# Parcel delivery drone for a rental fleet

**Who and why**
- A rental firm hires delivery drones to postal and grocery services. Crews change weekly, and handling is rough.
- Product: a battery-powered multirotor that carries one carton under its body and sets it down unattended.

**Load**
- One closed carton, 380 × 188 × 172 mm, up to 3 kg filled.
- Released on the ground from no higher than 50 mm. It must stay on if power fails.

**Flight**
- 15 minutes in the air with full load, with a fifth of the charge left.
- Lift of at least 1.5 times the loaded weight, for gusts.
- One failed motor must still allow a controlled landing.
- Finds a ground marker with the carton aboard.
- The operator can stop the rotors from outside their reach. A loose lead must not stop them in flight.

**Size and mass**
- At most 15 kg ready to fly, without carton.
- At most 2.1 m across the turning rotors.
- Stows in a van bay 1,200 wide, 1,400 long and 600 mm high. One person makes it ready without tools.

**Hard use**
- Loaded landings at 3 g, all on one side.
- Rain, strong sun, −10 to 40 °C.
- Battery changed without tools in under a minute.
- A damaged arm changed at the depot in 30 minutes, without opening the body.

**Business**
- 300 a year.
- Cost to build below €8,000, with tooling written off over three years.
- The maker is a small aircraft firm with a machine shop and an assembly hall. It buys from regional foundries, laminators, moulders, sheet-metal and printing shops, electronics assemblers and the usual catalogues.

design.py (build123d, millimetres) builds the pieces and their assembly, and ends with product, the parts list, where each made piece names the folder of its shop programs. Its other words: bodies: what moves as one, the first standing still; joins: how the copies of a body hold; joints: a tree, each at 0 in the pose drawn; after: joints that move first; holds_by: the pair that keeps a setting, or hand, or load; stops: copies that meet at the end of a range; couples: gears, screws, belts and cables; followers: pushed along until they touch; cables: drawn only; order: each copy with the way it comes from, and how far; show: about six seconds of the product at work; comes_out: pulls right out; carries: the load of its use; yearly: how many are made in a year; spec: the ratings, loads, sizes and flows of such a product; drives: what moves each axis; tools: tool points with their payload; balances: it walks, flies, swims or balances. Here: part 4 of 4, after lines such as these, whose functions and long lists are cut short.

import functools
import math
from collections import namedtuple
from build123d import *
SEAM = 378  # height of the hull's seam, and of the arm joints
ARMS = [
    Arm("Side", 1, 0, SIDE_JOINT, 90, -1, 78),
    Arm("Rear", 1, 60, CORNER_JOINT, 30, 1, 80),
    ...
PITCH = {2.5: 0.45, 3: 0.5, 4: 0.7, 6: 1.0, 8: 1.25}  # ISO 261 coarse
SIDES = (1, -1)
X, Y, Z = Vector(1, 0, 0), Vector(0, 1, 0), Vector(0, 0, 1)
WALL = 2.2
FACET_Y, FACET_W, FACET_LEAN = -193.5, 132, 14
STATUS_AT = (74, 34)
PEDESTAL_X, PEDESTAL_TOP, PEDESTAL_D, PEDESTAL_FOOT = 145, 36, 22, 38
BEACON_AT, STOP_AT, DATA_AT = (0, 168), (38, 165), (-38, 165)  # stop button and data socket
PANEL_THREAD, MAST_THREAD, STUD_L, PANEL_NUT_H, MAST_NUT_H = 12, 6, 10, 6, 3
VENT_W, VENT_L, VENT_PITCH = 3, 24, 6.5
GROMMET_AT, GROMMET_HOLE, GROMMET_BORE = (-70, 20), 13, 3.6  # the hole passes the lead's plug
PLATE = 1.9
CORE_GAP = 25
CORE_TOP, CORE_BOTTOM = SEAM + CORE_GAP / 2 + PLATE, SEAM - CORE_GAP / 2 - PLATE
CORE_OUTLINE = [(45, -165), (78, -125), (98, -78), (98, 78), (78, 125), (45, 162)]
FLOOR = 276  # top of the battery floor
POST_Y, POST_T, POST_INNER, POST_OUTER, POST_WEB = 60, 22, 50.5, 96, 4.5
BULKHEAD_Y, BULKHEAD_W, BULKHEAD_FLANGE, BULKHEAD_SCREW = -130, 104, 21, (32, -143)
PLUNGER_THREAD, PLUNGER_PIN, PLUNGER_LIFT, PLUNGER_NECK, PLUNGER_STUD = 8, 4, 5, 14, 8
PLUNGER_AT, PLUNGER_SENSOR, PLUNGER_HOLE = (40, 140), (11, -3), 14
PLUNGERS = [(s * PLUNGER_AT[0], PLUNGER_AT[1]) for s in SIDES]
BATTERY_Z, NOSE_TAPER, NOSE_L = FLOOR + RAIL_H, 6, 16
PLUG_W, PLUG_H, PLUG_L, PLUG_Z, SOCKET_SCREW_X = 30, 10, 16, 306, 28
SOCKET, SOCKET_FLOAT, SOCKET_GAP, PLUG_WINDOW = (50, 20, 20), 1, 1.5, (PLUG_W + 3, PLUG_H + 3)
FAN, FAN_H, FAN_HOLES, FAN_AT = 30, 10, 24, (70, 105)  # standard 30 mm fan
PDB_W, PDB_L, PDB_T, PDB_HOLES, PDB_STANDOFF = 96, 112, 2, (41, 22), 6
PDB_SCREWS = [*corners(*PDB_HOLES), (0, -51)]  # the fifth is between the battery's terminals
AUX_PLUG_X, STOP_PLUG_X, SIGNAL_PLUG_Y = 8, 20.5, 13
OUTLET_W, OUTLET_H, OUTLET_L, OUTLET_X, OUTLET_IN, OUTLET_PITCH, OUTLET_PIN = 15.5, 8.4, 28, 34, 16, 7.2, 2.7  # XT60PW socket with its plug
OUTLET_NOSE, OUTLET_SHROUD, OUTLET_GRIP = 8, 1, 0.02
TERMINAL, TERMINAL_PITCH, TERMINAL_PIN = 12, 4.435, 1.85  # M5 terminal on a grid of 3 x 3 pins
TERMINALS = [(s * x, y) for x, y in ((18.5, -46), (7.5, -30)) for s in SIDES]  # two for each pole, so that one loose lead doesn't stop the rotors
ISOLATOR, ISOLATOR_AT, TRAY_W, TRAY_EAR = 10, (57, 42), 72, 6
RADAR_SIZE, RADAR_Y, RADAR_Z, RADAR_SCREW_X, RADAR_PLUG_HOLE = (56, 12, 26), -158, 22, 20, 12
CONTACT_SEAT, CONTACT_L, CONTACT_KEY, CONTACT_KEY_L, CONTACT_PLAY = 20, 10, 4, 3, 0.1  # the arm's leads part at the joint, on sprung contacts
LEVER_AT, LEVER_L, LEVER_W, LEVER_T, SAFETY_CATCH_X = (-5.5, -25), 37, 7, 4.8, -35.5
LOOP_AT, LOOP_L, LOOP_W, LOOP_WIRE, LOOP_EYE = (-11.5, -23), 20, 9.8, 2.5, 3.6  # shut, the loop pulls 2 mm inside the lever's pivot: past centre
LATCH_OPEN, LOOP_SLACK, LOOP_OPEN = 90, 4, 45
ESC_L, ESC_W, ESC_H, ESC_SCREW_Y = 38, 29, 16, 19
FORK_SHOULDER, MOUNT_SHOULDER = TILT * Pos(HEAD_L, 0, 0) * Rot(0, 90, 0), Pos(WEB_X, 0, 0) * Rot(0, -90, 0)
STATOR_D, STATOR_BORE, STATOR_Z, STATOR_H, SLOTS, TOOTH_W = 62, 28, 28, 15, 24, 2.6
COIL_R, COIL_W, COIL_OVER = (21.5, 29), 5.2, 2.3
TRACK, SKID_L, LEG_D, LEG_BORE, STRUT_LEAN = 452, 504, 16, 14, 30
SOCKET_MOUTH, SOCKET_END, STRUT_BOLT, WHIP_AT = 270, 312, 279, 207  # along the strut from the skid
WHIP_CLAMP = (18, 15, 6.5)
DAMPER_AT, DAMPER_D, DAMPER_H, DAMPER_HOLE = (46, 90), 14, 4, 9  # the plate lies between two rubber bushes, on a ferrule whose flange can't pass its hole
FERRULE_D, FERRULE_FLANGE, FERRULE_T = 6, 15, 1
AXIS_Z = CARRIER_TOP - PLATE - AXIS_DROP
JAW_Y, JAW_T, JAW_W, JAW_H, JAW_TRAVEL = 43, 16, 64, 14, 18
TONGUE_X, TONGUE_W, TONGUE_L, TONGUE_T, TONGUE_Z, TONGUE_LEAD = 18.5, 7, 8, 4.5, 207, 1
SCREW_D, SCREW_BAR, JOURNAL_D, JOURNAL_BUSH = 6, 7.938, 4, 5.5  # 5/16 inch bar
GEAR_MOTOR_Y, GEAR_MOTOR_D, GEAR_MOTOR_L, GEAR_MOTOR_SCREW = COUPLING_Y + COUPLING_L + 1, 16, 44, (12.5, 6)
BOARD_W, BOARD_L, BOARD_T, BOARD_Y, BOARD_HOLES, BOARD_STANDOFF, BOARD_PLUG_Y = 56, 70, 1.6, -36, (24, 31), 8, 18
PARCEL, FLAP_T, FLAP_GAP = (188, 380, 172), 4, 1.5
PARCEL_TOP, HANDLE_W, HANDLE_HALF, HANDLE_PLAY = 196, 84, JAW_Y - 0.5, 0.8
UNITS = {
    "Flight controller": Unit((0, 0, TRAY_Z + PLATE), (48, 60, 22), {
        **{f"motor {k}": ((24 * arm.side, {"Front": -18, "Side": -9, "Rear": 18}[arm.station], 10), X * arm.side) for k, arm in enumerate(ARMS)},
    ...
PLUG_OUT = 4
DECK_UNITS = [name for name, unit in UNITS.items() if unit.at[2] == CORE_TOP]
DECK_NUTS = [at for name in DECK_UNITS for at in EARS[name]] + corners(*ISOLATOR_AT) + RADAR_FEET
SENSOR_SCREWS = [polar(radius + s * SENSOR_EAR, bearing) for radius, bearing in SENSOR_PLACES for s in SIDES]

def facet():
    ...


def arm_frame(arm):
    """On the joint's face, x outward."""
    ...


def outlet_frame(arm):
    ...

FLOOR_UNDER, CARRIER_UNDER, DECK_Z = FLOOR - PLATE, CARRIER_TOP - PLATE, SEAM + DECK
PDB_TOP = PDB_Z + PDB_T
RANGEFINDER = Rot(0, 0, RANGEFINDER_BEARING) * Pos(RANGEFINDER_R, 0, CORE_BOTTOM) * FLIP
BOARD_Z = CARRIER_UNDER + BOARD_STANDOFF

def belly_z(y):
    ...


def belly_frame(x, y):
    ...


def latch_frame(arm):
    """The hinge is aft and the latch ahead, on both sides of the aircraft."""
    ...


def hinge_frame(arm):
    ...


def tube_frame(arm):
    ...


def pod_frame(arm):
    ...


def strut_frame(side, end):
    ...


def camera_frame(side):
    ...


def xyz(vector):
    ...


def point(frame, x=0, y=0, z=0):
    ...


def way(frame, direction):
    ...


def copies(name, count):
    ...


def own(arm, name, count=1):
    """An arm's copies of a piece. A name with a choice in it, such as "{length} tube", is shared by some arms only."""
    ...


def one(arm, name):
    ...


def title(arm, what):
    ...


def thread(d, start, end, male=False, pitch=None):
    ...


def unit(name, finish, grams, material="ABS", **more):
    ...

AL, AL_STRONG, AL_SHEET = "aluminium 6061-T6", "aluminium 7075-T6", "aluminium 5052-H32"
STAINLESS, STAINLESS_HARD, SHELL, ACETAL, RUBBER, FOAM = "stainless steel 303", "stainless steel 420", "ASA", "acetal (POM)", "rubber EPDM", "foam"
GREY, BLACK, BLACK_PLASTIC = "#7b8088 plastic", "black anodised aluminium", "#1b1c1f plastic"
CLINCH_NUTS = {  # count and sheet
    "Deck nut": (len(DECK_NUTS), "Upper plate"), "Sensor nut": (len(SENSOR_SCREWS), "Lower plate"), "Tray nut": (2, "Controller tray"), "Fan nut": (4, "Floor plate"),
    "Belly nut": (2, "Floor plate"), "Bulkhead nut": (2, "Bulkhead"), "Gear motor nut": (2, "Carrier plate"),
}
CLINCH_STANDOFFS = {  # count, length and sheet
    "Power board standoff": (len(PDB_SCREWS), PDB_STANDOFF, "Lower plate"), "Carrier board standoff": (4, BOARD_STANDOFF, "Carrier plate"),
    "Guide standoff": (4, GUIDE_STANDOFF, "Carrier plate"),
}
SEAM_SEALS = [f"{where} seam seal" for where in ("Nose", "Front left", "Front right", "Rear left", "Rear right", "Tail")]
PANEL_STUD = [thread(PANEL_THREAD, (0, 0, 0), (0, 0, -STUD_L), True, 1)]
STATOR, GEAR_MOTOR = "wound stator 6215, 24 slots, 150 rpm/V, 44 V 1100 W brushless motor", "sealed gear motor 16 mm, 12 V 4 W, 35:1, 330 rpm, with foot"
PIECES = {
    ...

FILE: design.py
    "Anticlockwise propeller": unit("carbon propeller 23 x 8 inch, anticlockwise", "#33363d plastic", 60, "carbon fibre"),
    "Clockwise propeller": unit("carbon propeller 23 x 8 inch, clockwise", "#33363d plastic", 60, "carbon fibre"),
    "Speed controller": unit("brushless speed controller 52 V 40 A, potted, with isolated input", BLACK, 48, AL),
    "Battery": unit("lithium battery pack 12S3P of 21700 cells, 44.4 V 15 Ah, with protection, 125 A fuse, thermistor and anti-spark switch", BLACK_PLASTIC, 3400, "PC V0"),
    "Battery socket": unit("blind-mate battery socket 160 A, two floating contacts with two lead screws each", BLACK_PLASTIC, 45, "PA6-GF30 V0",
                           threads=[thread(3, (s * SOCKET_SCREW_X, 0, 0), (s * SOCKET_SCREW_X, -7, 0)) for s in SIDES]),
    "Power outlet": unit("XT60PW board socket, 60 A", "yellow plastic", 4, "PA6 V0"), "Arm plug": unit("XT60 keyed cable plug, 60 A", "yellow plastic", 4, "PA6 V0"),
    "Battery terminal": unit("solder-in screw terminal M5 160 A with ring lug and insulating boot", "brass", 9, "brass C360"),
    "Flight controller": unit("flight controller 12 V 3 W with two supply inputs, protected outlets, three inertial units, barometer and compass", "#d9731f plastic", 80),
    "Computer": unit("companion computer 12 V 10 W with fused outlets", "aluminium", 150, AL),
    "Converter": unit("DC converter 60 V to 12 V 5 A, two fused outlets", BLACK, 45, AL), "Flight converter": unit("DC converter 60 V to 12 V 2 A, two fused outlets", BLACK, 28, AL),
    "Stop receiver": unit("radio stop receiver 12 V 0.5 W, two channels, latching, normally open", "#b3262b plastic", 25),
    "Radio": unit("telemetry radio with cellular modem 5 V 4 W", "#30465e plastic", 70),
    "Satellite receiver": unit("two-antenna RTK satellite receiver 5 V 1 W", "#3c3f44 plastic", 25),
    "Radar": unit("24 GHz obstacle radar 5 V 1.5 W", "#d8d8d4 plastic", 30, threads=[thread(3, (s * RADAR_SCREW_X, 0, 0), (s * RADAR_SCREW_X, -7, 0)) for s in SIDES]),
    "Landing camera": unit("camera module 5 V 1 W, sealed", BLACK_PLASTIC, 8), "Rangefinder": unit("laser rangefinder 5 V 0.4 W, sealed", BLACK_PLASTIC, 6),
    "Fan": unit("fan 30 x 30 x 10, 12 V 1 W", BLACK_PLASTIC, 8, "PBT-GF30"), "Nose lamp": unit("LED marker lamp 12 V 1 W, sealed", "white plastic", 10, "PC"),
    "Satellite antenna": unit("helical satellite antenna, with panel seal", BLACK_PLASTIC, 18, "PC", threads=[thread(MAST_THREAD, (0, 0, 0), (0, 0, 2 - STUD_L), True, 0.75)]),
    "Whip antenna": unit("whip antenna with elbow", "black rubber", 9, "TPU"),
    "Beacon": unit("LED strobe beacon 12 V 1 W, with panel seal", "#25272b plastic", 20, "PC", threads=PANEL_STUD),
    "Status lamp": unit("LED status lamp 12 V 0.5 W, with panel seal", "#2fa35a plastic", 5, "PC", threads=PANEL_STUD),
    "Stop button": unit("latching stop button M12, two poles, normally open, 60 V 2 A, with panel seal", "#25272b plastic", 8, "PA6", threads=PANEL_STUD),
    "Data socket": unit("M12 data socket with cap and panel seal", "#25272b plastic", 8, "PA6", threads=PANEL_STUD),
    "Isolator": unit("gel bobbin mount 10 x 10 with steel ends, M3, 1 N/mm", "#2f6fb5 plastic", 2.5, "silicone",
                     threads=[thread(3, (0, 0, 0), (0, 0, 5), True), thread(3, (0, 0, -ISOLATOR), (0, 0, -ISOLATOR / 2))]),
    "Carrier damper": unit(f"rubber isolating bush {DAMPER_D} x {FERRULE_D}, with neck {DAMPER_HOLE}, 60 Shore A", "black rubber", 0.7, RUBBER),
    "Damper ferrule": unit(f"flanged ferrule for M4, {FERRULE_D} x {2 * DAMPER_H + PLATE:g}, flange {FERRULE_FLANGE}", "stainless steel", 2.4, "stainless steel 304"),
    "Gear motor": unit(GEAR_MOTOR, "blackened steel", 38, "steel DC01"), "Gear motor shaft": unit(GEAR_MOTOR, "steel", 1, "stainless steel 304"),
    "Grommet": unit(f"split cable grommet {GROMMET_HOLE} x {GROMMET_BORE}", "black rubber", 1, "rubber EPDM"),
    "Parcel": unit("corrugated fruit carton, filled", "#14a590 paint", 2920, "card", prop=True),
    "Parcel flap": unit("top flap of the fruit carton", "#14a590 paint", 20, "card", prop=True),  # drawn apart from the wall that it is folded from
}


def arm_copies(arm):
    single = ("{side} fork", "Arm contact", "Latch keeper", "Hinge pin", "Hinge clip", "{length} tube", "{length} upper fairing", "{length} lower fairing", "Motor mount",
              "Upper pod cover", "Lower pod cover", "Speed controller", "Motor base", "Stator core", "Stator winding", "Bearing spacer")
    pairs = ("Keeper screw", "Fork pin", "Mount pin", "Upper pod screw", "Lower pod screw", "Speed controller screw", "Bearing outer ring")
    return [one(arm, name) for name in single] + [copy for name in pairs for copy in own(arm, name, 2)] + own(arm, "Motor screw", 4)


def rotor_copies(arm):
    single = ("Motor shaft", "Wave shim", "Shaft washer", "Shaft screw", "Motor bell", "Magnet ring", "{spin} propeller", "Propeller washer")
    return [one(arm, name) for name in single] + own(arm, "Bearing inner ring", 2) + own(arm, "Propeller screw", 4)


def arm_joins(arm):
    pairs = (("{length} tube", "{side} fork", "glue"), ("{length} tube", "Motor mount", "glue"), ("{length} upper fairing", "{length} tube", "glue"),
             ("{length} lower fairing", "{length} tube", "glue"), ("{length} upper fairing", "{length} lower fairing", "glue"), ("Stator core", "Motor base", "glue"),
             ("Motor shaft", "Motor bell", "press"), ("Magnet ring", "Motor bell", "glue"), ("Root contact", "{station} root", "glue"), ("Arm contact", "{side} fork", "glue"),
             ("Friction insert", "{station} root", "press"), ("Hinge pin", "{side} fork", "press"), ("Hinge clip", "Hinge pin", "snap"),
             ("Arm plug", "Power outlet", "press"))  # held by its sprung contacts, and pulled off by hand
    twice = (("Hinge bush", "{station} root", "press"), ("Stub seal", "{station} root", "glue"), ("Fork pin", "{side} fork", "press"), ("Mount pin", "Motor mount", "press"),
             ("Bearing outer ring", "Motor base", "press"),
             ("Bearing inner ring", "Motor shaft", "press"))  # a push fit, so that the wave shim can preload the bearings
    return [[one(arm, a), one(arm, b), how] for a, b, how in pairs] + [[copy, one(arm, seat), how] for name, seat, how in twice for copy in own(arm, name, 2)]


def unlatched(arm):
    return {title(arm, "latch"): LATCH_OPEN, title(arm, "draw.slide"): LOOP_SLACK, title(arm, "draw.turn"): LOOP_OPEN}


def folded_first(arm):
    """The arms fold from the tail forward, each with its latch open and its blades along it."""
    earlier = [a for a in ARMS if a.side == arm.side and ("Rear", "Side", "Front").index(a.station) < ("Rear", "Side", "Front").index(arm.station)]
    return {**{title(a, "rotor"): -a.blade * a.spin for a in ARMS}, **{joint: to for a in [*earlier, arm] for joint, to in unlatched(a).items()},
            **{title(a, "fold"): a.fold for a in earlier}}


def arm_joints(arm):
    return [
        {"name": title(arm, "latch"), "type": "hinge", "on": "frame", "moves": title(arm, "lever"), "at": xyz(point(latch_frame(arm), *LEVER_AT)), "axis": [0, 0, arm.side],
         "range": [0, LATCH_OPEN], "holds_by": [one(arm, "Latch lever"), one(arm, "Latch base")]},
        {"name": title(arm, "draw"), "type": "turn-slide", "on": "frame", "moves": title(arm, "loop"), "at": xyz(point(latch_frame(arm), *LOOP_AT)),
         "axis": way(arm_frame(arm), X), "about": [0, 0, -arm.side], "range": {"slide": [0, LOOP_SLACK], "turn": [0, LOOP_OPEN]},
         "after": {title(arm, "latch"): LATCH_OPEN, title(arm, "draw.slide"): LOOP_SLACK}, "holds_by": [one(arm, "Latch loop"), one(arm, "Latch base")]},
        # The latch holds the arm out; folded, the friction insert holds it against 3.5 N at the pod, or a roll of 25 degrees
        {"name": title(arm, "fold"), "type": "hinge", "on": "frame", "moves": title(arm, "arm"), "at": xyz(hinge_frame(arm).position), "axis": [0, 0, arm.side],
         "range": [0, arm.fold], "after": folded_first(arm), "holds_by": [one(arm, "Friction insert"), one(arm, "Hinge pin")]},
        {"name": title(arm, "rotor"), "type": "hinge", "on": title(arm, "arm"), "moves": title(arm, "propeller"), "at": xyz(point(pod_frame(arm), z=STATOR_Z)),
         "axis": way(pod_frame(arm), Z * arm.spin)},
    ]


JAW_TURN, PARCEL_DROP = 360 * JAW_TRAVEL / PITCH[SCREW_D], PARCEL_TOP - PARCEL[2]
JAW_RPM, ROTOR_RPM = 250, 4800  # under load
FRONT_JAW = ["Front jaw-1", "Jaw magnet-1", "Magnet screw-1"]
BATTERY_CATCH = ["Catch bar-1", *copies("Plunger pin", 2), *copies("Catch bar nut", 2)]

def put(names, direction=None, travel=30, **more):
    step = {"put": [names] if isinstance(names, str) else names, **more}
    return step if direction is None else {**step, "from": xyz(direction), "travel": travel}


def group(name, steps, direction, travel, **more):
    return [{"group": name, "steps": steps}, put("@" + name, direction, travel, **more)]


def root_order(arm):
    bushes = [put(bush, Z * side, 12) for bush, side in zip(own(arm, "Hinge bush", 2), SIDES)]
    steps = [put(one(arm, "{station} root")), put(one(arm, "Friction insert"), Z, 18), *bushes, put(one(arm, "Root contact"), way(arm_frame(arm), X), 20)]
    return group(title(arm, "root"), steps, Z, 30)


def arm_order(arm):
    """Each arm is wired on the bench: its contact block's leads are drawn through the open bores, and plugged in the pod before its cover goes on."""
    out, up, ahead = (Vector(way(tube_frame(arm), d)) for d in (X, Z, -Y * arm.side))
    outer, inner = own(arm, "Bearing outer ring", 2), own(arm, "Bearing inner ring", 2)
    bell = [put(one(arm, "Motor bell")), put(one(arm, "Motor shaft"), up, 45), put(one(arm, "Magnet ring"), -up)]
    # The shaft goes into the upper bearing while a tube in the base's open bore backs its inner ring; the lower bearing follows, pushed on both rings at once
    motor = [put(one(arm, "Motor base")), put([outer[1], inner[1]], -up), put([one(arm, "Stator core"), one(arm, "Stator winding")], up), put(one(arm, "Wave shim"), up, 10),
             *group(title(arm, "bell"), bell, up, 45), put(one(arm, "Bearing spacer"), -up), put([outer[0], inner[0]], -up),
             put(one(arm, "Shaft washer"), -up, 10), put(one(arm, "Shaft screw"), -up, 20)]
    pins = [put(pin, way(shoulder, Y * s), 8) for name, shoulder in (("Fork pin", arm_frame(arm) * FORK_SHOULDER), ("Mount pin", pod_frame(arm) * MOUNT_SHOULDER))
            for pin, s in zip(own(arm, name, 2), SIDES)]
    steps = [put(one(arm, "{side} fork")), put(one(arm, "Latch keeper"), ahead, 15), put(own(arm, "Keeper screw", 2), ahead, 15),
             put(one(arm, "{length} tube"), out, 45), put(one(arm, "Motor mount"), out, 45), *pins, put(one(arm, "Arm contact"), way(arm_frame(arm), -X), 20),
             put(one(arm, "{length} upper fairing"), up), put(one(arm, "{length} lower fairing"), -up),
             put(one(arm, "Upper pod cover"), up), put(own(arm, "Upper pod screw", 2), up), *group(title(arm, "motor"), motor, up, 30), put(own(arm, "Motor screw", 4), -up),
             put(one(arm, "Speed controller"), -up), put(own(arm, "Speed controller screw", 2), -up), put(one(arm, "Lower pod cover"), -up),
             put(own(arm, "Lower pod screw", 2), -up)]
    latch = [one(arm, f"Latch {part}") for part in ("base", "lever", "loop")]
    hooked = {"turn": {"at": xyz(point(latch_frame(arm), LOOP_AT[0] + LOOP_L, LOOP_AT[1])), "axis": [0, 0, arm.side], "angle": 60},
              "path": [xyz(Vector(way(arm_frame(arm), X)) * LOOP_SLACK), xyz(ahead * 15)]}  # it is hooked in, and then swung down on the root
    return [*group(title(arm, "arm"), steps, way(arm_frame(arm), X), 30), put(one(arm, "Hinge pin"), Z, 50), put(one(arm, "Hinge clip"), way(arm_frame(arm), -X), 8),
            put(latch, **hooked), put(own(arm, "Latch screw", 2), ahead, 15)]


def plug_in(arm):
    """From above, while the core is still open."""
    return put(one(arm, "Arm plug"), path=[xyz(Vector(way(outlet_frame(arm), X)) * (OUTLET_NOSE + 4)), [0, 0, CORE_GAP]])


def leg_order(side):
    k, down = SIDES.index(side), Vector(way(strut_frame(side, 1), -Z))
    front, rear = 2 * k + 1, 2 * k + 2
    steps = [put(f"Skid-{k + 1}"), put(f"Skid tee-{front}", -Y, 230), put(f"Skid tee-{rear}", Y, 230), put(f"Front skid cap-{k + 1}", -Y), put(f"Rear skid cap-{k + 1}", Y),
             put([f"Front strut-{k + 1}", f"Rear strut-{k + 1}"], -down), put(f"Whip holder-{k + 1}", -down, 125), put(f"Whip antenna-{k + 1}", -Y, 10)]
    return [*group(f"leg {k + 1}", steps, down, 50), put(f"Strut bolt-{front}", -Y, 35), put(f"Strut bolt-{rear}", Y, 35), put(f"Strut nut-{front}", Y, 12),
            put(f"Strut nut-{rear}", -Y, 12)]


ORDER = [
    put("Lower plate-1"), put(copies("Power board standoff", len(PDB_SCREWS)), -Z, 10), put(copies("Sensor nut", len(SENSOR_SCREWS)), Z, 8),
    put(copies("Leg post", 4), -Z), put(copies("Post screw", 4), Z), put(copies("Core standoff", 8), Z),
    *group("bulkhead", [put("Bulkhead-1"), put(copies("Bulkhead nut", 2), Z, 8), put("Battery socket-1", -Y), put(copies("Socket screw", 2), Y),
                        put([*copies("Battery locator", 2), "Battery pad-1"], Y), put(copies("Locator nut", 2), -Y, 12)], -Z, 30),
    put(copies("End standoff screw", 4), -Z, 15),
    put(copies("Battery rail", 4)[2:] + copies("Side guide", 2), -Z), put(copies("Rail screw", 12)[6:] + copies("Side guide screw", 4), Z),
    *[step for arm in ARMS for step in root_order(arm)],
    put(copies("Lower root screw", 24), -Z), put([*copies("Landing camera", 2), "Rangefinder-1"], -Z), put(copies("Sensor screw", len(SENSOR_SCREWS)), -Z),
    *group("power board", [put("Power board-1"), put(copies("Power outlet", 6) + copies("Battery terminal", 4), Z)], Z, 40),
    put(copies("Power board screw", len(PDB_SCREWS)), Z), *[plug_in(arm) for arm in ARMS],
    *group("upper plate", [put("Upper plate-1"), put(copies("Deck nut", len(DECK_NUTS)), -Z, 8)], Z, 30),
    put(copies("Upper root screw", 24) + copies("Standoff screw", 4) + copies("Standoff nut", 4), Z),
    put(copies("Stub seal", 12)[::2], Z), put(copies("Stub seal", 12)[1::2], -Z),
    *group("floor", [put("Floor plate-1"), put(copies("Belly nut", 2), Z, 8), put(copies("Fan nut", 4), -Z, 8),
                     *[put([f"Plunger body-{k}", f"Plunger pin-{k}"], -Z, 20) for k in (1, 2)], put(copies("Plunger nut", 2), Z, 15),
                     put(copies("Carrier post", 4), -Z), put(copies("Carrier post screw", 4), Z),
                     put(copies("Battery rail", 2) + copies("Fan", 2), Z), put(copies("Rail screw", 6), -Z), put(copies("Fan screw", 4), Z)], -Z, 50),
    put(copies("Floor screw", 4) + copies("Bulkhead screw", 2), -Z),
    *group("radar", [put("Radar bracket-1"), put("Radar-1", -Y), put(copies("Radar screw", 2), Y)], Z, 40), put(copies("Radar bracket screw", 2), Z),
    put([f"{name}-1" for name in DECK_UNITS] + copies("Isolator", 4), Z), put(copies("Deck screw", 2 * len(DECK_UNITS)), Z),
    *group("tray", [put("Controller tray-1"), put(copies("Tray nut", 2), -Z, 8)], Z, 30), put(copies("Tray screw", 4), Z),
    put("Flight controller-1", Z), put(copies("Controller screw", 2), Z),
    *group("lower shell", [put("Lower shell-1"), put("Grommet-1", -Z, 10), put("Status lamp-1", way(belly_frame(*STATUS_AT), -Z), 15),
                           put("Status lamp nut-1", way(belly_frame(*STATUS_AT), Z), 130), put([f"{name}-1" for name in SEAM_SEALS], Z, 10)], -Z, 160),
    put(copies("Lower shell screw", 6) + copies("Belly screw", 2), -Z), put("Catch bar-1", -Z, 12), put(copies("Catch bar nut", 2), -Z, 12),
    *group("upper shell", [put("Upper shell-1"), put(copies("Canopy insert", 8), Z, 10), put("Nose lamp-1", -facet().z_dir, 12), put("Radar cover-1", facet().z_dir, 12),
                           put(copies("Satellite antenna", 2) + ["Beacon-1", "Stop button-1", "Data socket-1"], Z, 15),
                           put(copies("Antenna nut", 2) + copies("Panel nut", 3), -Z, 40)], Z, 90),
    put(copies("Upper shell screw", 6), Z), put("Canopy gasket-1", Z), put("Canopy-1", Z), put(copies("Canopy screw", 8), Z),
    *leg_order(1), *leg_order(-1),
    *[step for arm in ARMS for step in arm_order(arm)],
    *group("carrier", [
        put("Carrier plate-1"), put(copies("Carrier board standoff", 4), -Z, 12), put(copies("Gear motor nut", 2), Z, 8), put(copies("Guide standoff", 4), Z, 25),
        *group("jaws", [put("Jaw screw-1"), put("Rear jaw-1", Y, 60), put("Front jaw-1", -Y, 60), put("Jaw magnet-1", Z, 8), put("Magnet screw-1", Z, 12),
                        put(copies("Guide rod", 2), Y, 170),
                        *group("rear block", [put("End block-1"), put("Journal bush-1", -Y, 10)], Y, 20),
                        *group("front block", [put("End block-2"), put("Journal bush-2", Y, 10)], -Y, 20),
                        put("Coupling-1", Y, 12), put("Set screw-1", -Z, 8)], -Z, 40),
        put(copies("End block screw", 4), Z), put(["Gear motor-1", "Gear motor shaft-1"], Y, 25), put(copies("Gear motor screw", 2), -Z), put("Set screw-2", -Z, 8),
        put("Carrier board-1", Z), put("Board hood-1", Z), put(copies("Carrier board screw", 4), Z), put("Parcel guide-1", -Z), put(copies("Guide screw", 4), -Z),
        put(copies("Carrier damper", 8)[:4], Z, 8), put(copies("Carrier damper", 8)[4:], -Z, 8), put(copies("Damper ferrule", 4), -Z, 15)], -Z, 60),
    put(copies("Carrier screw", 4), -Z), put("Battery-1", Y, 360, aside={copy: [0, 0, -PLUNGER_LIFT] for copy in BATTERY_CATCH}),
    *[step for arm in ARMS for up in [way(pod_frame(arm), Z)] for step in (put(one(arm, "{spin} propeller"), up), put(one(arm, "Propeller washer"), up),
        put(own(arm, "Propeller screw", 4), up))],
    {"group": "parcel", "steps": [put("Parcel-1"), put("Parcel handle-1", Z), put(copies("Parcel flap", 2), Z)]},
    put("@parcel", path=[[0, 0, -PARCEL_DROP], [0, -SKID_L, 0]], aside={"Rear jaw-1": [0, JAW_TRAVEL, 0], **{copy: [0, -JAW_TRAVEL, 0] for copy in FRONT_JAW}}),
]


def run(d, *points, body="frame"):
    """Points and directions of a lead that is laid from corner to corner, with bends of three and a half diameters."""
    points = [Vector(p) for p in points]
    ways = [(b - a).normalized() for a, b in zip(points, points[1:])]
    through = [(points[0], ways[0])]
    for corner, before, after in zip(points[1:], ways, ways[1:]):
        reach = max(3.5 * d * math.tan(math.radians(before.get_angle(after)) / 2), d)
        through += [(corner - before * reach, before), (corner + after * reach, after)]
    through.append((points[-1], ways[-1]))
    return [[body, xyz(p), xyz(w)] for k, (p, w) in enumerate(through) if k == 0 or (p - through[k - 1][0]).dot(w) > 0.5]


def lead(d, colour, *points, body="frame"):
    return {"d": d, "finish": f"{colour} rubber", "through": run(d, *points, body=body)}


def pair(d, *points, apart=X):
    """Two leads side by side."""
    return [lead(d, colour, *(Vector(p) + apart * s * (d / 2 + 0.1) for p in points)) for colour, s in (("red", 1), ("black", -1))]


def plug(name, port, out=0):
    place, direction = UNITS[name].ports[port]
    return Vector(UNITS[name].at) + Vector(place) + direction * (PLUG_OUT + out)


def leaving(name, port, out):
    return plug(name, port), plug(name, port, out)


def arriving(name, port, out):
    return plug(name, port, out), plug(name, port)


def arm_cables(arm):
    joint, pod, body = arm_frame(arm), pod_frame(arm), title(arm, "arm")
    meet = (95 if arm.station == "Side" else 135) - arm.joint

    def down_the_arm(d, colour, start, y, z):
        """One lead to the root's contact block, and one on from the arm's: none crosses the joint."""
        tube = tube_frame(arm)
        return [lead(d, colour, *start, point(joint, meet, y, z), point(joint, -CONTACT_L, y, z)),
                lead(d, colour, point(tube, CONTACT_L, y, z), point(pod, -ESC_L / 2, y, z), body=body)]

    power = [cable for colour, s in (("red", 1), ("black", -1)) for cable in down_the_arm(
        3.4, colour, [point(outlet_frame(arm), OUTLET_L + x, s * OUTLET_PITCH / 2, PDB_TOP + OUTLET_H / 2) for x in (0, 12)], 2 * s, -4)]
    start, corner = leaving("Flight controller", f"motor {ARMS.index(arm)}", 34)
    signal = down_the_arm(2.5, "grey", [start, corner, (corner.X, corner.Y, SEAM + 4.2)], 0, 4.2)
    phases = [lead(2.5, colour, point(pod, ESC_L / 2, y, 3), point(pod, COIL_R[1] - 0.5, y, 3), point(pod, COIL_R[1] - 0.5, y, STATOR_Z - 1), body=body)
              for colour, y in (("blue", -3), ("yellow", 0), ("black", 3))]
    return [*power, *signal, *phases]


def whip_lead(side):
    start, corner = leaving("Radio", f"whip {side}", 68)
    strut = strut_frame(side, -1)
    return lead(2, "black", start, corner, (corner.X - 6 * side, corner.Y, 345), (side * 74, corner.Y + 4, 322), (side * 66, -POST_Y, 312),
                point(strut, 3.3 * side, 0, SOCKET_END + 16),
                point(strut, 3.3 * side, 0, STRUT_BOLT - 10), point(strut, 0, 0, WHIP_AT + 25), point(strut, 0, 0, WHIP_AT), point(strut, 0, 6 - WHIP_CLAMP[1], WHIP_AT))


FC, BETWEEN = "Flight controller", SEAM + 1
STUD_END, FC_PLUG_Z, OVER_UNITS = DECK_Z - STUD_L, plug(FC, "radio").Z, DECK_Z - 12
BOARD_PLUG, MOTOR_PLUG = (-BOARD_W / 2 + 1, BOARD_Y + BOARD_PLUG_Y, BOARD_Z - 2), (0, BOARD_Y + BOARD_L / 2 - 1, BOARD_Z - 2)
PDB_PLUG_Z, CORE_TAIL, GEAR_MOTOR_END = PDB_TOP + 2.5, CORE_OUTLINE[-1][1] + 6, GEAR_MOTOR_Y + GEAR_MOTOR_L
CONVERTERS = {1: "Converter", -1: "Flight converter"}

# Supply rails:
#   44.4 V pack rail: battery (125 A fuse, protection) - 160 A socket - two 6 AWG leads for each pole - 160 A terminals on the power board. Hovering with the parcel takes 42 A,
#     for 18 minutes. All six motors at their peak take 132 A; the flight controller reads the shunt and holds them to 100 A, for a thrust of 1.8 times the weight.
#   44.4 V motor rail, 17 A (22 A at the peak) to each of six XT60 outlets, each behind a 30 A fuse, so that a short costs one rotor. A 14 AWG pair runs to the
#     root's contact block, and another from the arm's to its speed controller. The return passes two transistor banks side by side, either of which carries it.
#   Stop: each bank is held on from the pack rail, and goes off only while its own stop line is closed, so no broken lead, loose plug or single short cuts the drives.
#     The stop receiver closes both lines when the operator's radio button is pressed, from outside the rotors; it stays latched, and navigation stays alive.
#     The button on the deck closes both too, and is the lock-out for whoever loads the aircraft. The stop is tried before each flight.
#   12 V 2 A flight rail: the flight converter, on a fused outlet of the board. It feeds only the flight controller and the stop receiver.
#   12 V 5 A mission rail: the converter, on the other fused outlet. It feeds the computer, and is the flight controller's second supply.
# Loads and inputs:
#   Six motors: three phase leads from the pod's speed controller, which has a signal lead from the flight controller, by the contact blocks. No brakes or encoders.
#   Jaw motor, 12 V 0.8 A: the carrier board's bridge, behind the board's own fuse. Its two Hall sensors and its parcel sensor share its lead to the computer.
#   Radio, satellite receiver, radar, rangefinder, nose lamp, status lamp and the power board's current signal: one lead each to the flight controller, with their supply.
#   Landing cameras, fans, beacon, data socket and the two battery plungers' sensors: one lead each to the computer; it doesn't arm unless both pins are home.
#   Antennas: coaxial leads to receiver and radio.
# Every lead to the flight controller has a loop or a free bend, so that it floats on its mounts. Those of the upper shell's parts are plugged in through the hatch.
# Each thin lead is one cable with all its cores. It ends in a keyed plug, and in the pods in bullet plugs that pass the bores; only the arms' XT60 plugs are pieces
CABLES = [
    *[cable for arm in ARMS for cable in arm_cables(arm)],
    *[lead(8, "red" if x > 0 else "black", (x, BULKHEAD_Y - 12, PLUG_Z + SOCKET[2] / 2), (x, BULKHEAD_Y - 12, BETWEEN), (x, y - TERMINAL / 2, BETWEEN))
      for x, y in TERMINALS],
    *[lead(3, "red", (s * AUX_PLUG_X, PDB_L / 2, PDB_PLUG_Z), (s * AUX_PLUG_X, CORE_TAIL + 16, PDB_PLUG_Z), (s * AUX_PLUG_X, CORE_TAIL + 16, inlet.Z),
           (inlet.X, CORE_TAIL + 8, inlet.Z), inlet) for s, name in CONVERTERS.items() for inlet in [plug(name, "in")]],
    *[lead(2.5, "red", *leaving(name, "controller", plug(name, "controller").Y - 52), *arriving(FC, f"supply {s}", 18)) for s, name in CONVERTERS.items()],
    lead(2.5, "red", plug("Converter", "computer"), plug("Converter", "computer", 18) + Z * 12, plug("Computer", "supply", 22) + Z * 4, plug("Computer", "supply")),
    lead(2, "red", *leaving("Flight converter", "stop", 35), plug("Stop receiver", "supply")),
    *[lead(2, "grey", *leaving("Stop receiver", f"board {s}", 24), (s * 16, CORE_TAIL + 2, PDB_PLUG_Z), (s * STOP_PLUG_X, PDB_L / 2, PDB_PLUG_Z)) for s in SIDES],
    *[lead(2, "grey", (STOP_AT[0] + 2 * s, STOP_AT[1], STUD_END), (STOP_AT[0] + 2 * s, STOP_AT[1], STUD_END - 14), *arriving("Stop receiver", f"button {s}", 16)) for s in SIDES],
    lead(2, "grey", (PDB_W / 2, SIGNAL_PLUG_Y, PDB_PLUG_Z), (72, SIGNAL_PLUG_Y, PDB_PLUG_Z), *arriving(FC, "power board", 44)),
    lead(2, "grey", *leaving(FC, "computer", 58), *arriving("Computer", "controller", 16)),
    lead(2, "grey", *leaving(FC, "radio", 60), *arriving("Radio", "controller", 18)),
    *pair(1.8, *leaving("Satellite receiver", "controller", 12.9), plug(FC, "receiver")),
    lead(2, "grey", (0, RADAR_Y + PLUG_OUT, CORE_TOP + RADAR_Z), (0, RADAR_Y + 14, CORE_TOP + RADAR_Z), (0, -126, OVER_UNITS), *arriving(FC, "radar", 30)),
    lead(2, "grey", (-18, FACET_Y + 12, SEAM + 9), (-18, FACET_Y + 20, SEAM + 9), (-36, -168, CORE_TOP + 6), (-38, -140, FC_PLUG_Z), *arriving(FC, "lamp", 20)),
    *pair(1.5, point(belly_frame(*STATUS_AT), z=STUD_L), point(belly_frame(*STATUS_AT), z=3 * STUD_L), (72, 22, CORE_BOTTOM - 18), *arriving(FC, "status", 44), apart=Y),
    *[lead(2, "black", *leaving("Satellite receiver", f"mast {s}", 56), (s * 82, 0, CORE_TOP + 4), (s * PEDESTAL_X, 0, CORE_TOP + 4),
           (s * PEDESTAL_X, 0, SEAM + PEDESTAL_TOP - STUD_L + 2)) for s in SIDES],
    *[whip_lead(s) for s in SIDES],
    *[lead(2, "red", (s * FAN_AT[0], FAN_AT[1] + FAN / 2, FLOOR + 7), (s * FAN_AT[0], 140, FLOOR + 7), (s * FAN_AT[0], 150, 330), (s * 66, CORE_TAIL, 372),
           *arriving("Computer", f"fan {s}", 54)) for s in SIDES],
    *[lead(1.5, "grey", (x + s * PLUNGER_SENSOR[0], y, FLOOR_UNDER + PLUNGER_SENSOR[1]), (s * 63, y, FLOOR_UNDER + PLUNGER_SENSOR[1]), (s * 63, 150, 330),
           (s * 62, CORE_TAIL, 372), *arriving("Computer", f"catch {s}", 54)) for s, (x, y) in zip(SIDES, PLUNGERS)],
    *pair(1.5, (*BEACON_AT, STUD_END), (*BEACON_AT, plug("Computer", "beacon").Z), plug("Computer", "beacon")),
    lead(2, "grey", (*DATA_AT, STUD_END), (*DATA_AT, plug("Computer", "data").Z), *arriving("Computer", "data", 16)),
    *[lead(2, "grey", point(camera_frame(s), -3.5 * s, 12, 2.5), point(camera_frame(s), -24 * s, 12, 5), (s * 71, -22, CORE_BOTTOM - 8), (s * 71, -22, OVER_UNITS),
           (s * 58, 28, OVER_UNITS), *arriving("Computer", f"camera {s}", 16)) for s in SIDES],
    lead(2, "grey", point(RANGEFINDER, -3.5, 10, 2.5), point(RANGEFINDER, -20, 10, 4), point(RANGEFINDER, -75, 10, 5), (-97, -108, CORE_BOTTOM - 6), (-97, -108, CORE_TOP + 14),
         *arriving(FC, "rangefinder", 38)),
    lead(3.5, "black", *leaving("Computer", "carrier", 30), (*GROMMET_AT, plug("Computer", "carrier").Z), (*GROMMET_AT, BOARD_PLUG[2]), (-50, *BOARD_PLUG[1:]), BOARD_PLUG),
    lead(2, "black", MOTOR_PLUG, (0, 24, MOTOR_PLUG[2]), (26, 60, MOTOR_PLUG[2]), (26, GEAR_MOTOR_END + 12, MOTOR_PLUG[2]), (0, GEAR_MOTOR_END + 12, AXIS_Z),
         (0, GEAR_MOTOR_END, AXIS_Z)),
]


def spun(turns):
    return {title(arm, "rotor"): 360 * turns for arm in ARMS}


product = {
    "name": "Six-rotor parcel delivery drone",
    "yearly": 300,
    "balances": True,
    "pieces": PIECES,
    "bodies": {
        "frame": ["Lower plate-1"],
        **{title(arm, "arm"): arm_copies(arm) for arm in ARMS},
        **{title(arm, "propeller"): rotor_copies(arm) for arm in ARMS},
        **{title(arm, part): own(arm, f"Latch {part}") for arm in ARMS for part in ("lever", "loop")},
        "screw": ["Jaw screw-1", "Coupling-1", "Set screw-1", "Set screw-2", "Gear motor shaft-1"],
        "rear jaw": ["Rear jaw-1"], "front jaw": FRONT_JAW,
        "battery": ["Battery-1"], "plungers": BATTERY_CATCH,
        "parcel": ["Parcel handle-1", "Parcel-1", *copies("Parcel flap", 2)],
    },
    "joins": [
        *[join for arm in ARMS for join in arm_joins(arm)],
        *[[copy, f"{sheet}-1", "press"] for name, (count, sheet) in CLINCH_NUTS.items() for copy in copies(name, count)],
        *[[copy, f"{sheet}-1", "press"] for name, (count, _, sheet) in CLINCH_STANDOFFS.items() for copy in copies(name, count)],
        *[[copy, "Upper shell-1", "press"] for copy in copies("Canopy insert", 8)],  # melted in with a hot tip
        *[[copy, "Power board-1", "solder"] for copy in copies("Power outlet", 6) + copies("Battery terminal", 4)],
        *[join for k in (1, 2) for join in (
            [f"Skid tee-{2 * k - 1}", f"Skid-{k}", "glue"], [f"Skid tee-{2 * k}", f"Skid-{k}", "glue"], [f"Front strut-{k}", f"Skid tee-{2 * k - 1}", "glue"],
            [f"Rear strut-{k}", f"Skid tee-{2 * k}", "glue"],
            [f"Front skid cap-{k}", f"Skid-{k}", "press"], [f"Rear skid cap-{k}", f"Skid-{k}", "press"], [f"Whip holder-{k}", f"Front strut-{k}", "glue"],
            [f"Whip antenna-{k}", f"Whip holder-{k}", "glue"],
            [f"Journal bush-{k}", f"End block-{k}", "press"])],
        *[[copy, "Upper shell-1", "glue"] for copy in ("Nose lamp-1", "Radar cover-1", "Canopy gasket-1")],
        *[[f"{name}-1", "Lower shell-1", "glue"] for name in SEAM_SEALS], ["Grommet-1", "Lower shell-1", "snap"], ["Battery pad-1", "Bulkhead-1", "glue"],
        *[[copy, "Parcel-1", "glue"] for copy in copies("Parcel flap", 2)],  # with packing tape
    ],
    "joints": [
        *[joint for arm in ARMS for joint in arm_joints(arm)],
        {"name": "jaw screw", "type": "hinge", "on": "frame", "moves": "screw", "at": [0, 0, AXIS_Z], "axis": [0, -1, 0], "range": [0, JAW_TURN]},
        *[{"name": f"{end} jaw slide", "type": "slide", "on": "frame", "moves": f"{end} jaw", "at": [0, s * JAW_Y, AXIS_Z], "axis": [0, s, 0], "range": [0, JAW_TRAVEL]}
          for end, s in (("rear", 1), ("front", -1))],
        # The battery's nose presses the sprung pins down, and they snap up into it when it is home
        {"name": "battery catch", "type": "slide", "on": "frame", "moves": "plungers", "at": [0, PLUNGER_AT[1], FLOOR], "axis": [0, 0, -1], "range": [0, PLUNGER_LIFT],
         "holds_by": ["Plunger pin-1", "Plunger body-1"]},
        {"name": "battery slide", "type": "slide", "on": "frame", "moves": "battery", "at": [0, 0, BATTERY_Z], "axis": [0, 1, 0], "range": [0, 350], "comes_out": True,
         "after": {"battery catch": PLUNGER_LIFT}, "holds_by": ["Plunger pin-1", "Battery-1"]},
        {"name": "parcel release", "type": "slide", "on": "frame", "moves": "parcel", "at": [0, 0, PARCEL_TOP], "axis": [0, 0, -1], "range": [0, PARCEL_DROP], "comes_out": True},
    ],
    "followers": [{"joint": "parcel release", "between": ["Parcel handle-1", "Rear jaw-1", "Front jaw-1"], "toward": 1}],  # it hangs on the tongues until they leave it
    "stops": [{"joint": title(arm, "fold"), "at": angle, "between": [one(arm, "{side} fork"), one(arm, "{station} root")]} for arm in ARMS for angle in (0, arm.fold)],
    "couples": [
        {"follows": "rear jaw slide", "drive": "jaw screw", "ratio": PITCH[SCREW_D] / 360, "between": ["Rear jaw-1", "Jaw screw-1"]},
        {"follows": "front jaw slide", "drive": "jaw screw", "ratio": PITCH[SCREW_D] / 360, "between": ["Front jaw-1", "Jaw screw-1"], "left": True},
    ],
    "drives": [
        *[{"joint": title(arm, "rotor"), "by": [one(arm, "Stator core"), one(arm, "Magnet ring")], "rated": 1.1, "peak": 1.6, "speed": ROTOR_RPM * 6, "brake": False}
          for arm in ARMS],  # 0.064 N m/A at 17 and 25 A in the winding; hovering with the parcel takes 0.74 N m at 3200 rpm
        {"joint": "jaw screw", "by": ["Gear motor-1", "Gear motor shaft-1"], "rated": 0.08, "peak": 0.15, "speed": JAW_RPM * 6, "brake": False},
    ],
    "tools": [{"on": "Carrier plate-1", "at": [0, 0, TONGUE_Z], "payload_kg": 3}],
    "carries": [{"on": ["Rear jaw-1", "Front jaw-1"], "newtons": 90},  # three times the parcel's weight
                {"on": copies("Leg post", 4), "newtons": 350}],  # what a landing at 3 g adds to the weight
    "cables": CABLES,
    "order": ORDER,
    "show": [
        {"move": spun(2.5), "seconds": 1.5, "steady": True},
        {"move": {**spun(8.5), "jaw screw": JAW_TURN}, "seconds": JAW_TURN / (JAW_RPM * 6), "steady": True},
        {"move": spun(10), "seconds": 0.9, "steady": True},
    ],
    "spec": {
        "grams": 13000,
        "volts": 44.4,
        "work": [{"drive": "jaw screw", "by": "motor", "out": "rear jaw slide", "travel": JAW_TRAVEL, "newtons": 30, "rated": 150}],
        "flows": [{"of": "air", "in": [s * FAN_AT[0], -FAN_AT[1], belly_z(-FAN_AT[1]) + 2 * WALL], "out": [s * FAN_AT[0], FAN_AT[1], belly_z(FAN_AT[1]) + 2 * WALL],
                   "bore": VENT_W - 1} for s in SIDES],  # cooling air; its slots face the ground, and drain the battery's bay
        # A rotor's full thrust, and a tenth for gusts
        "loads": [{"on": one(arm, "Motor mount"), "newtons": 65, "way": [0, 0, 1], "at": xyz(pod_frame(arm).position)} for arm in ARMS[:2]],
    },
}
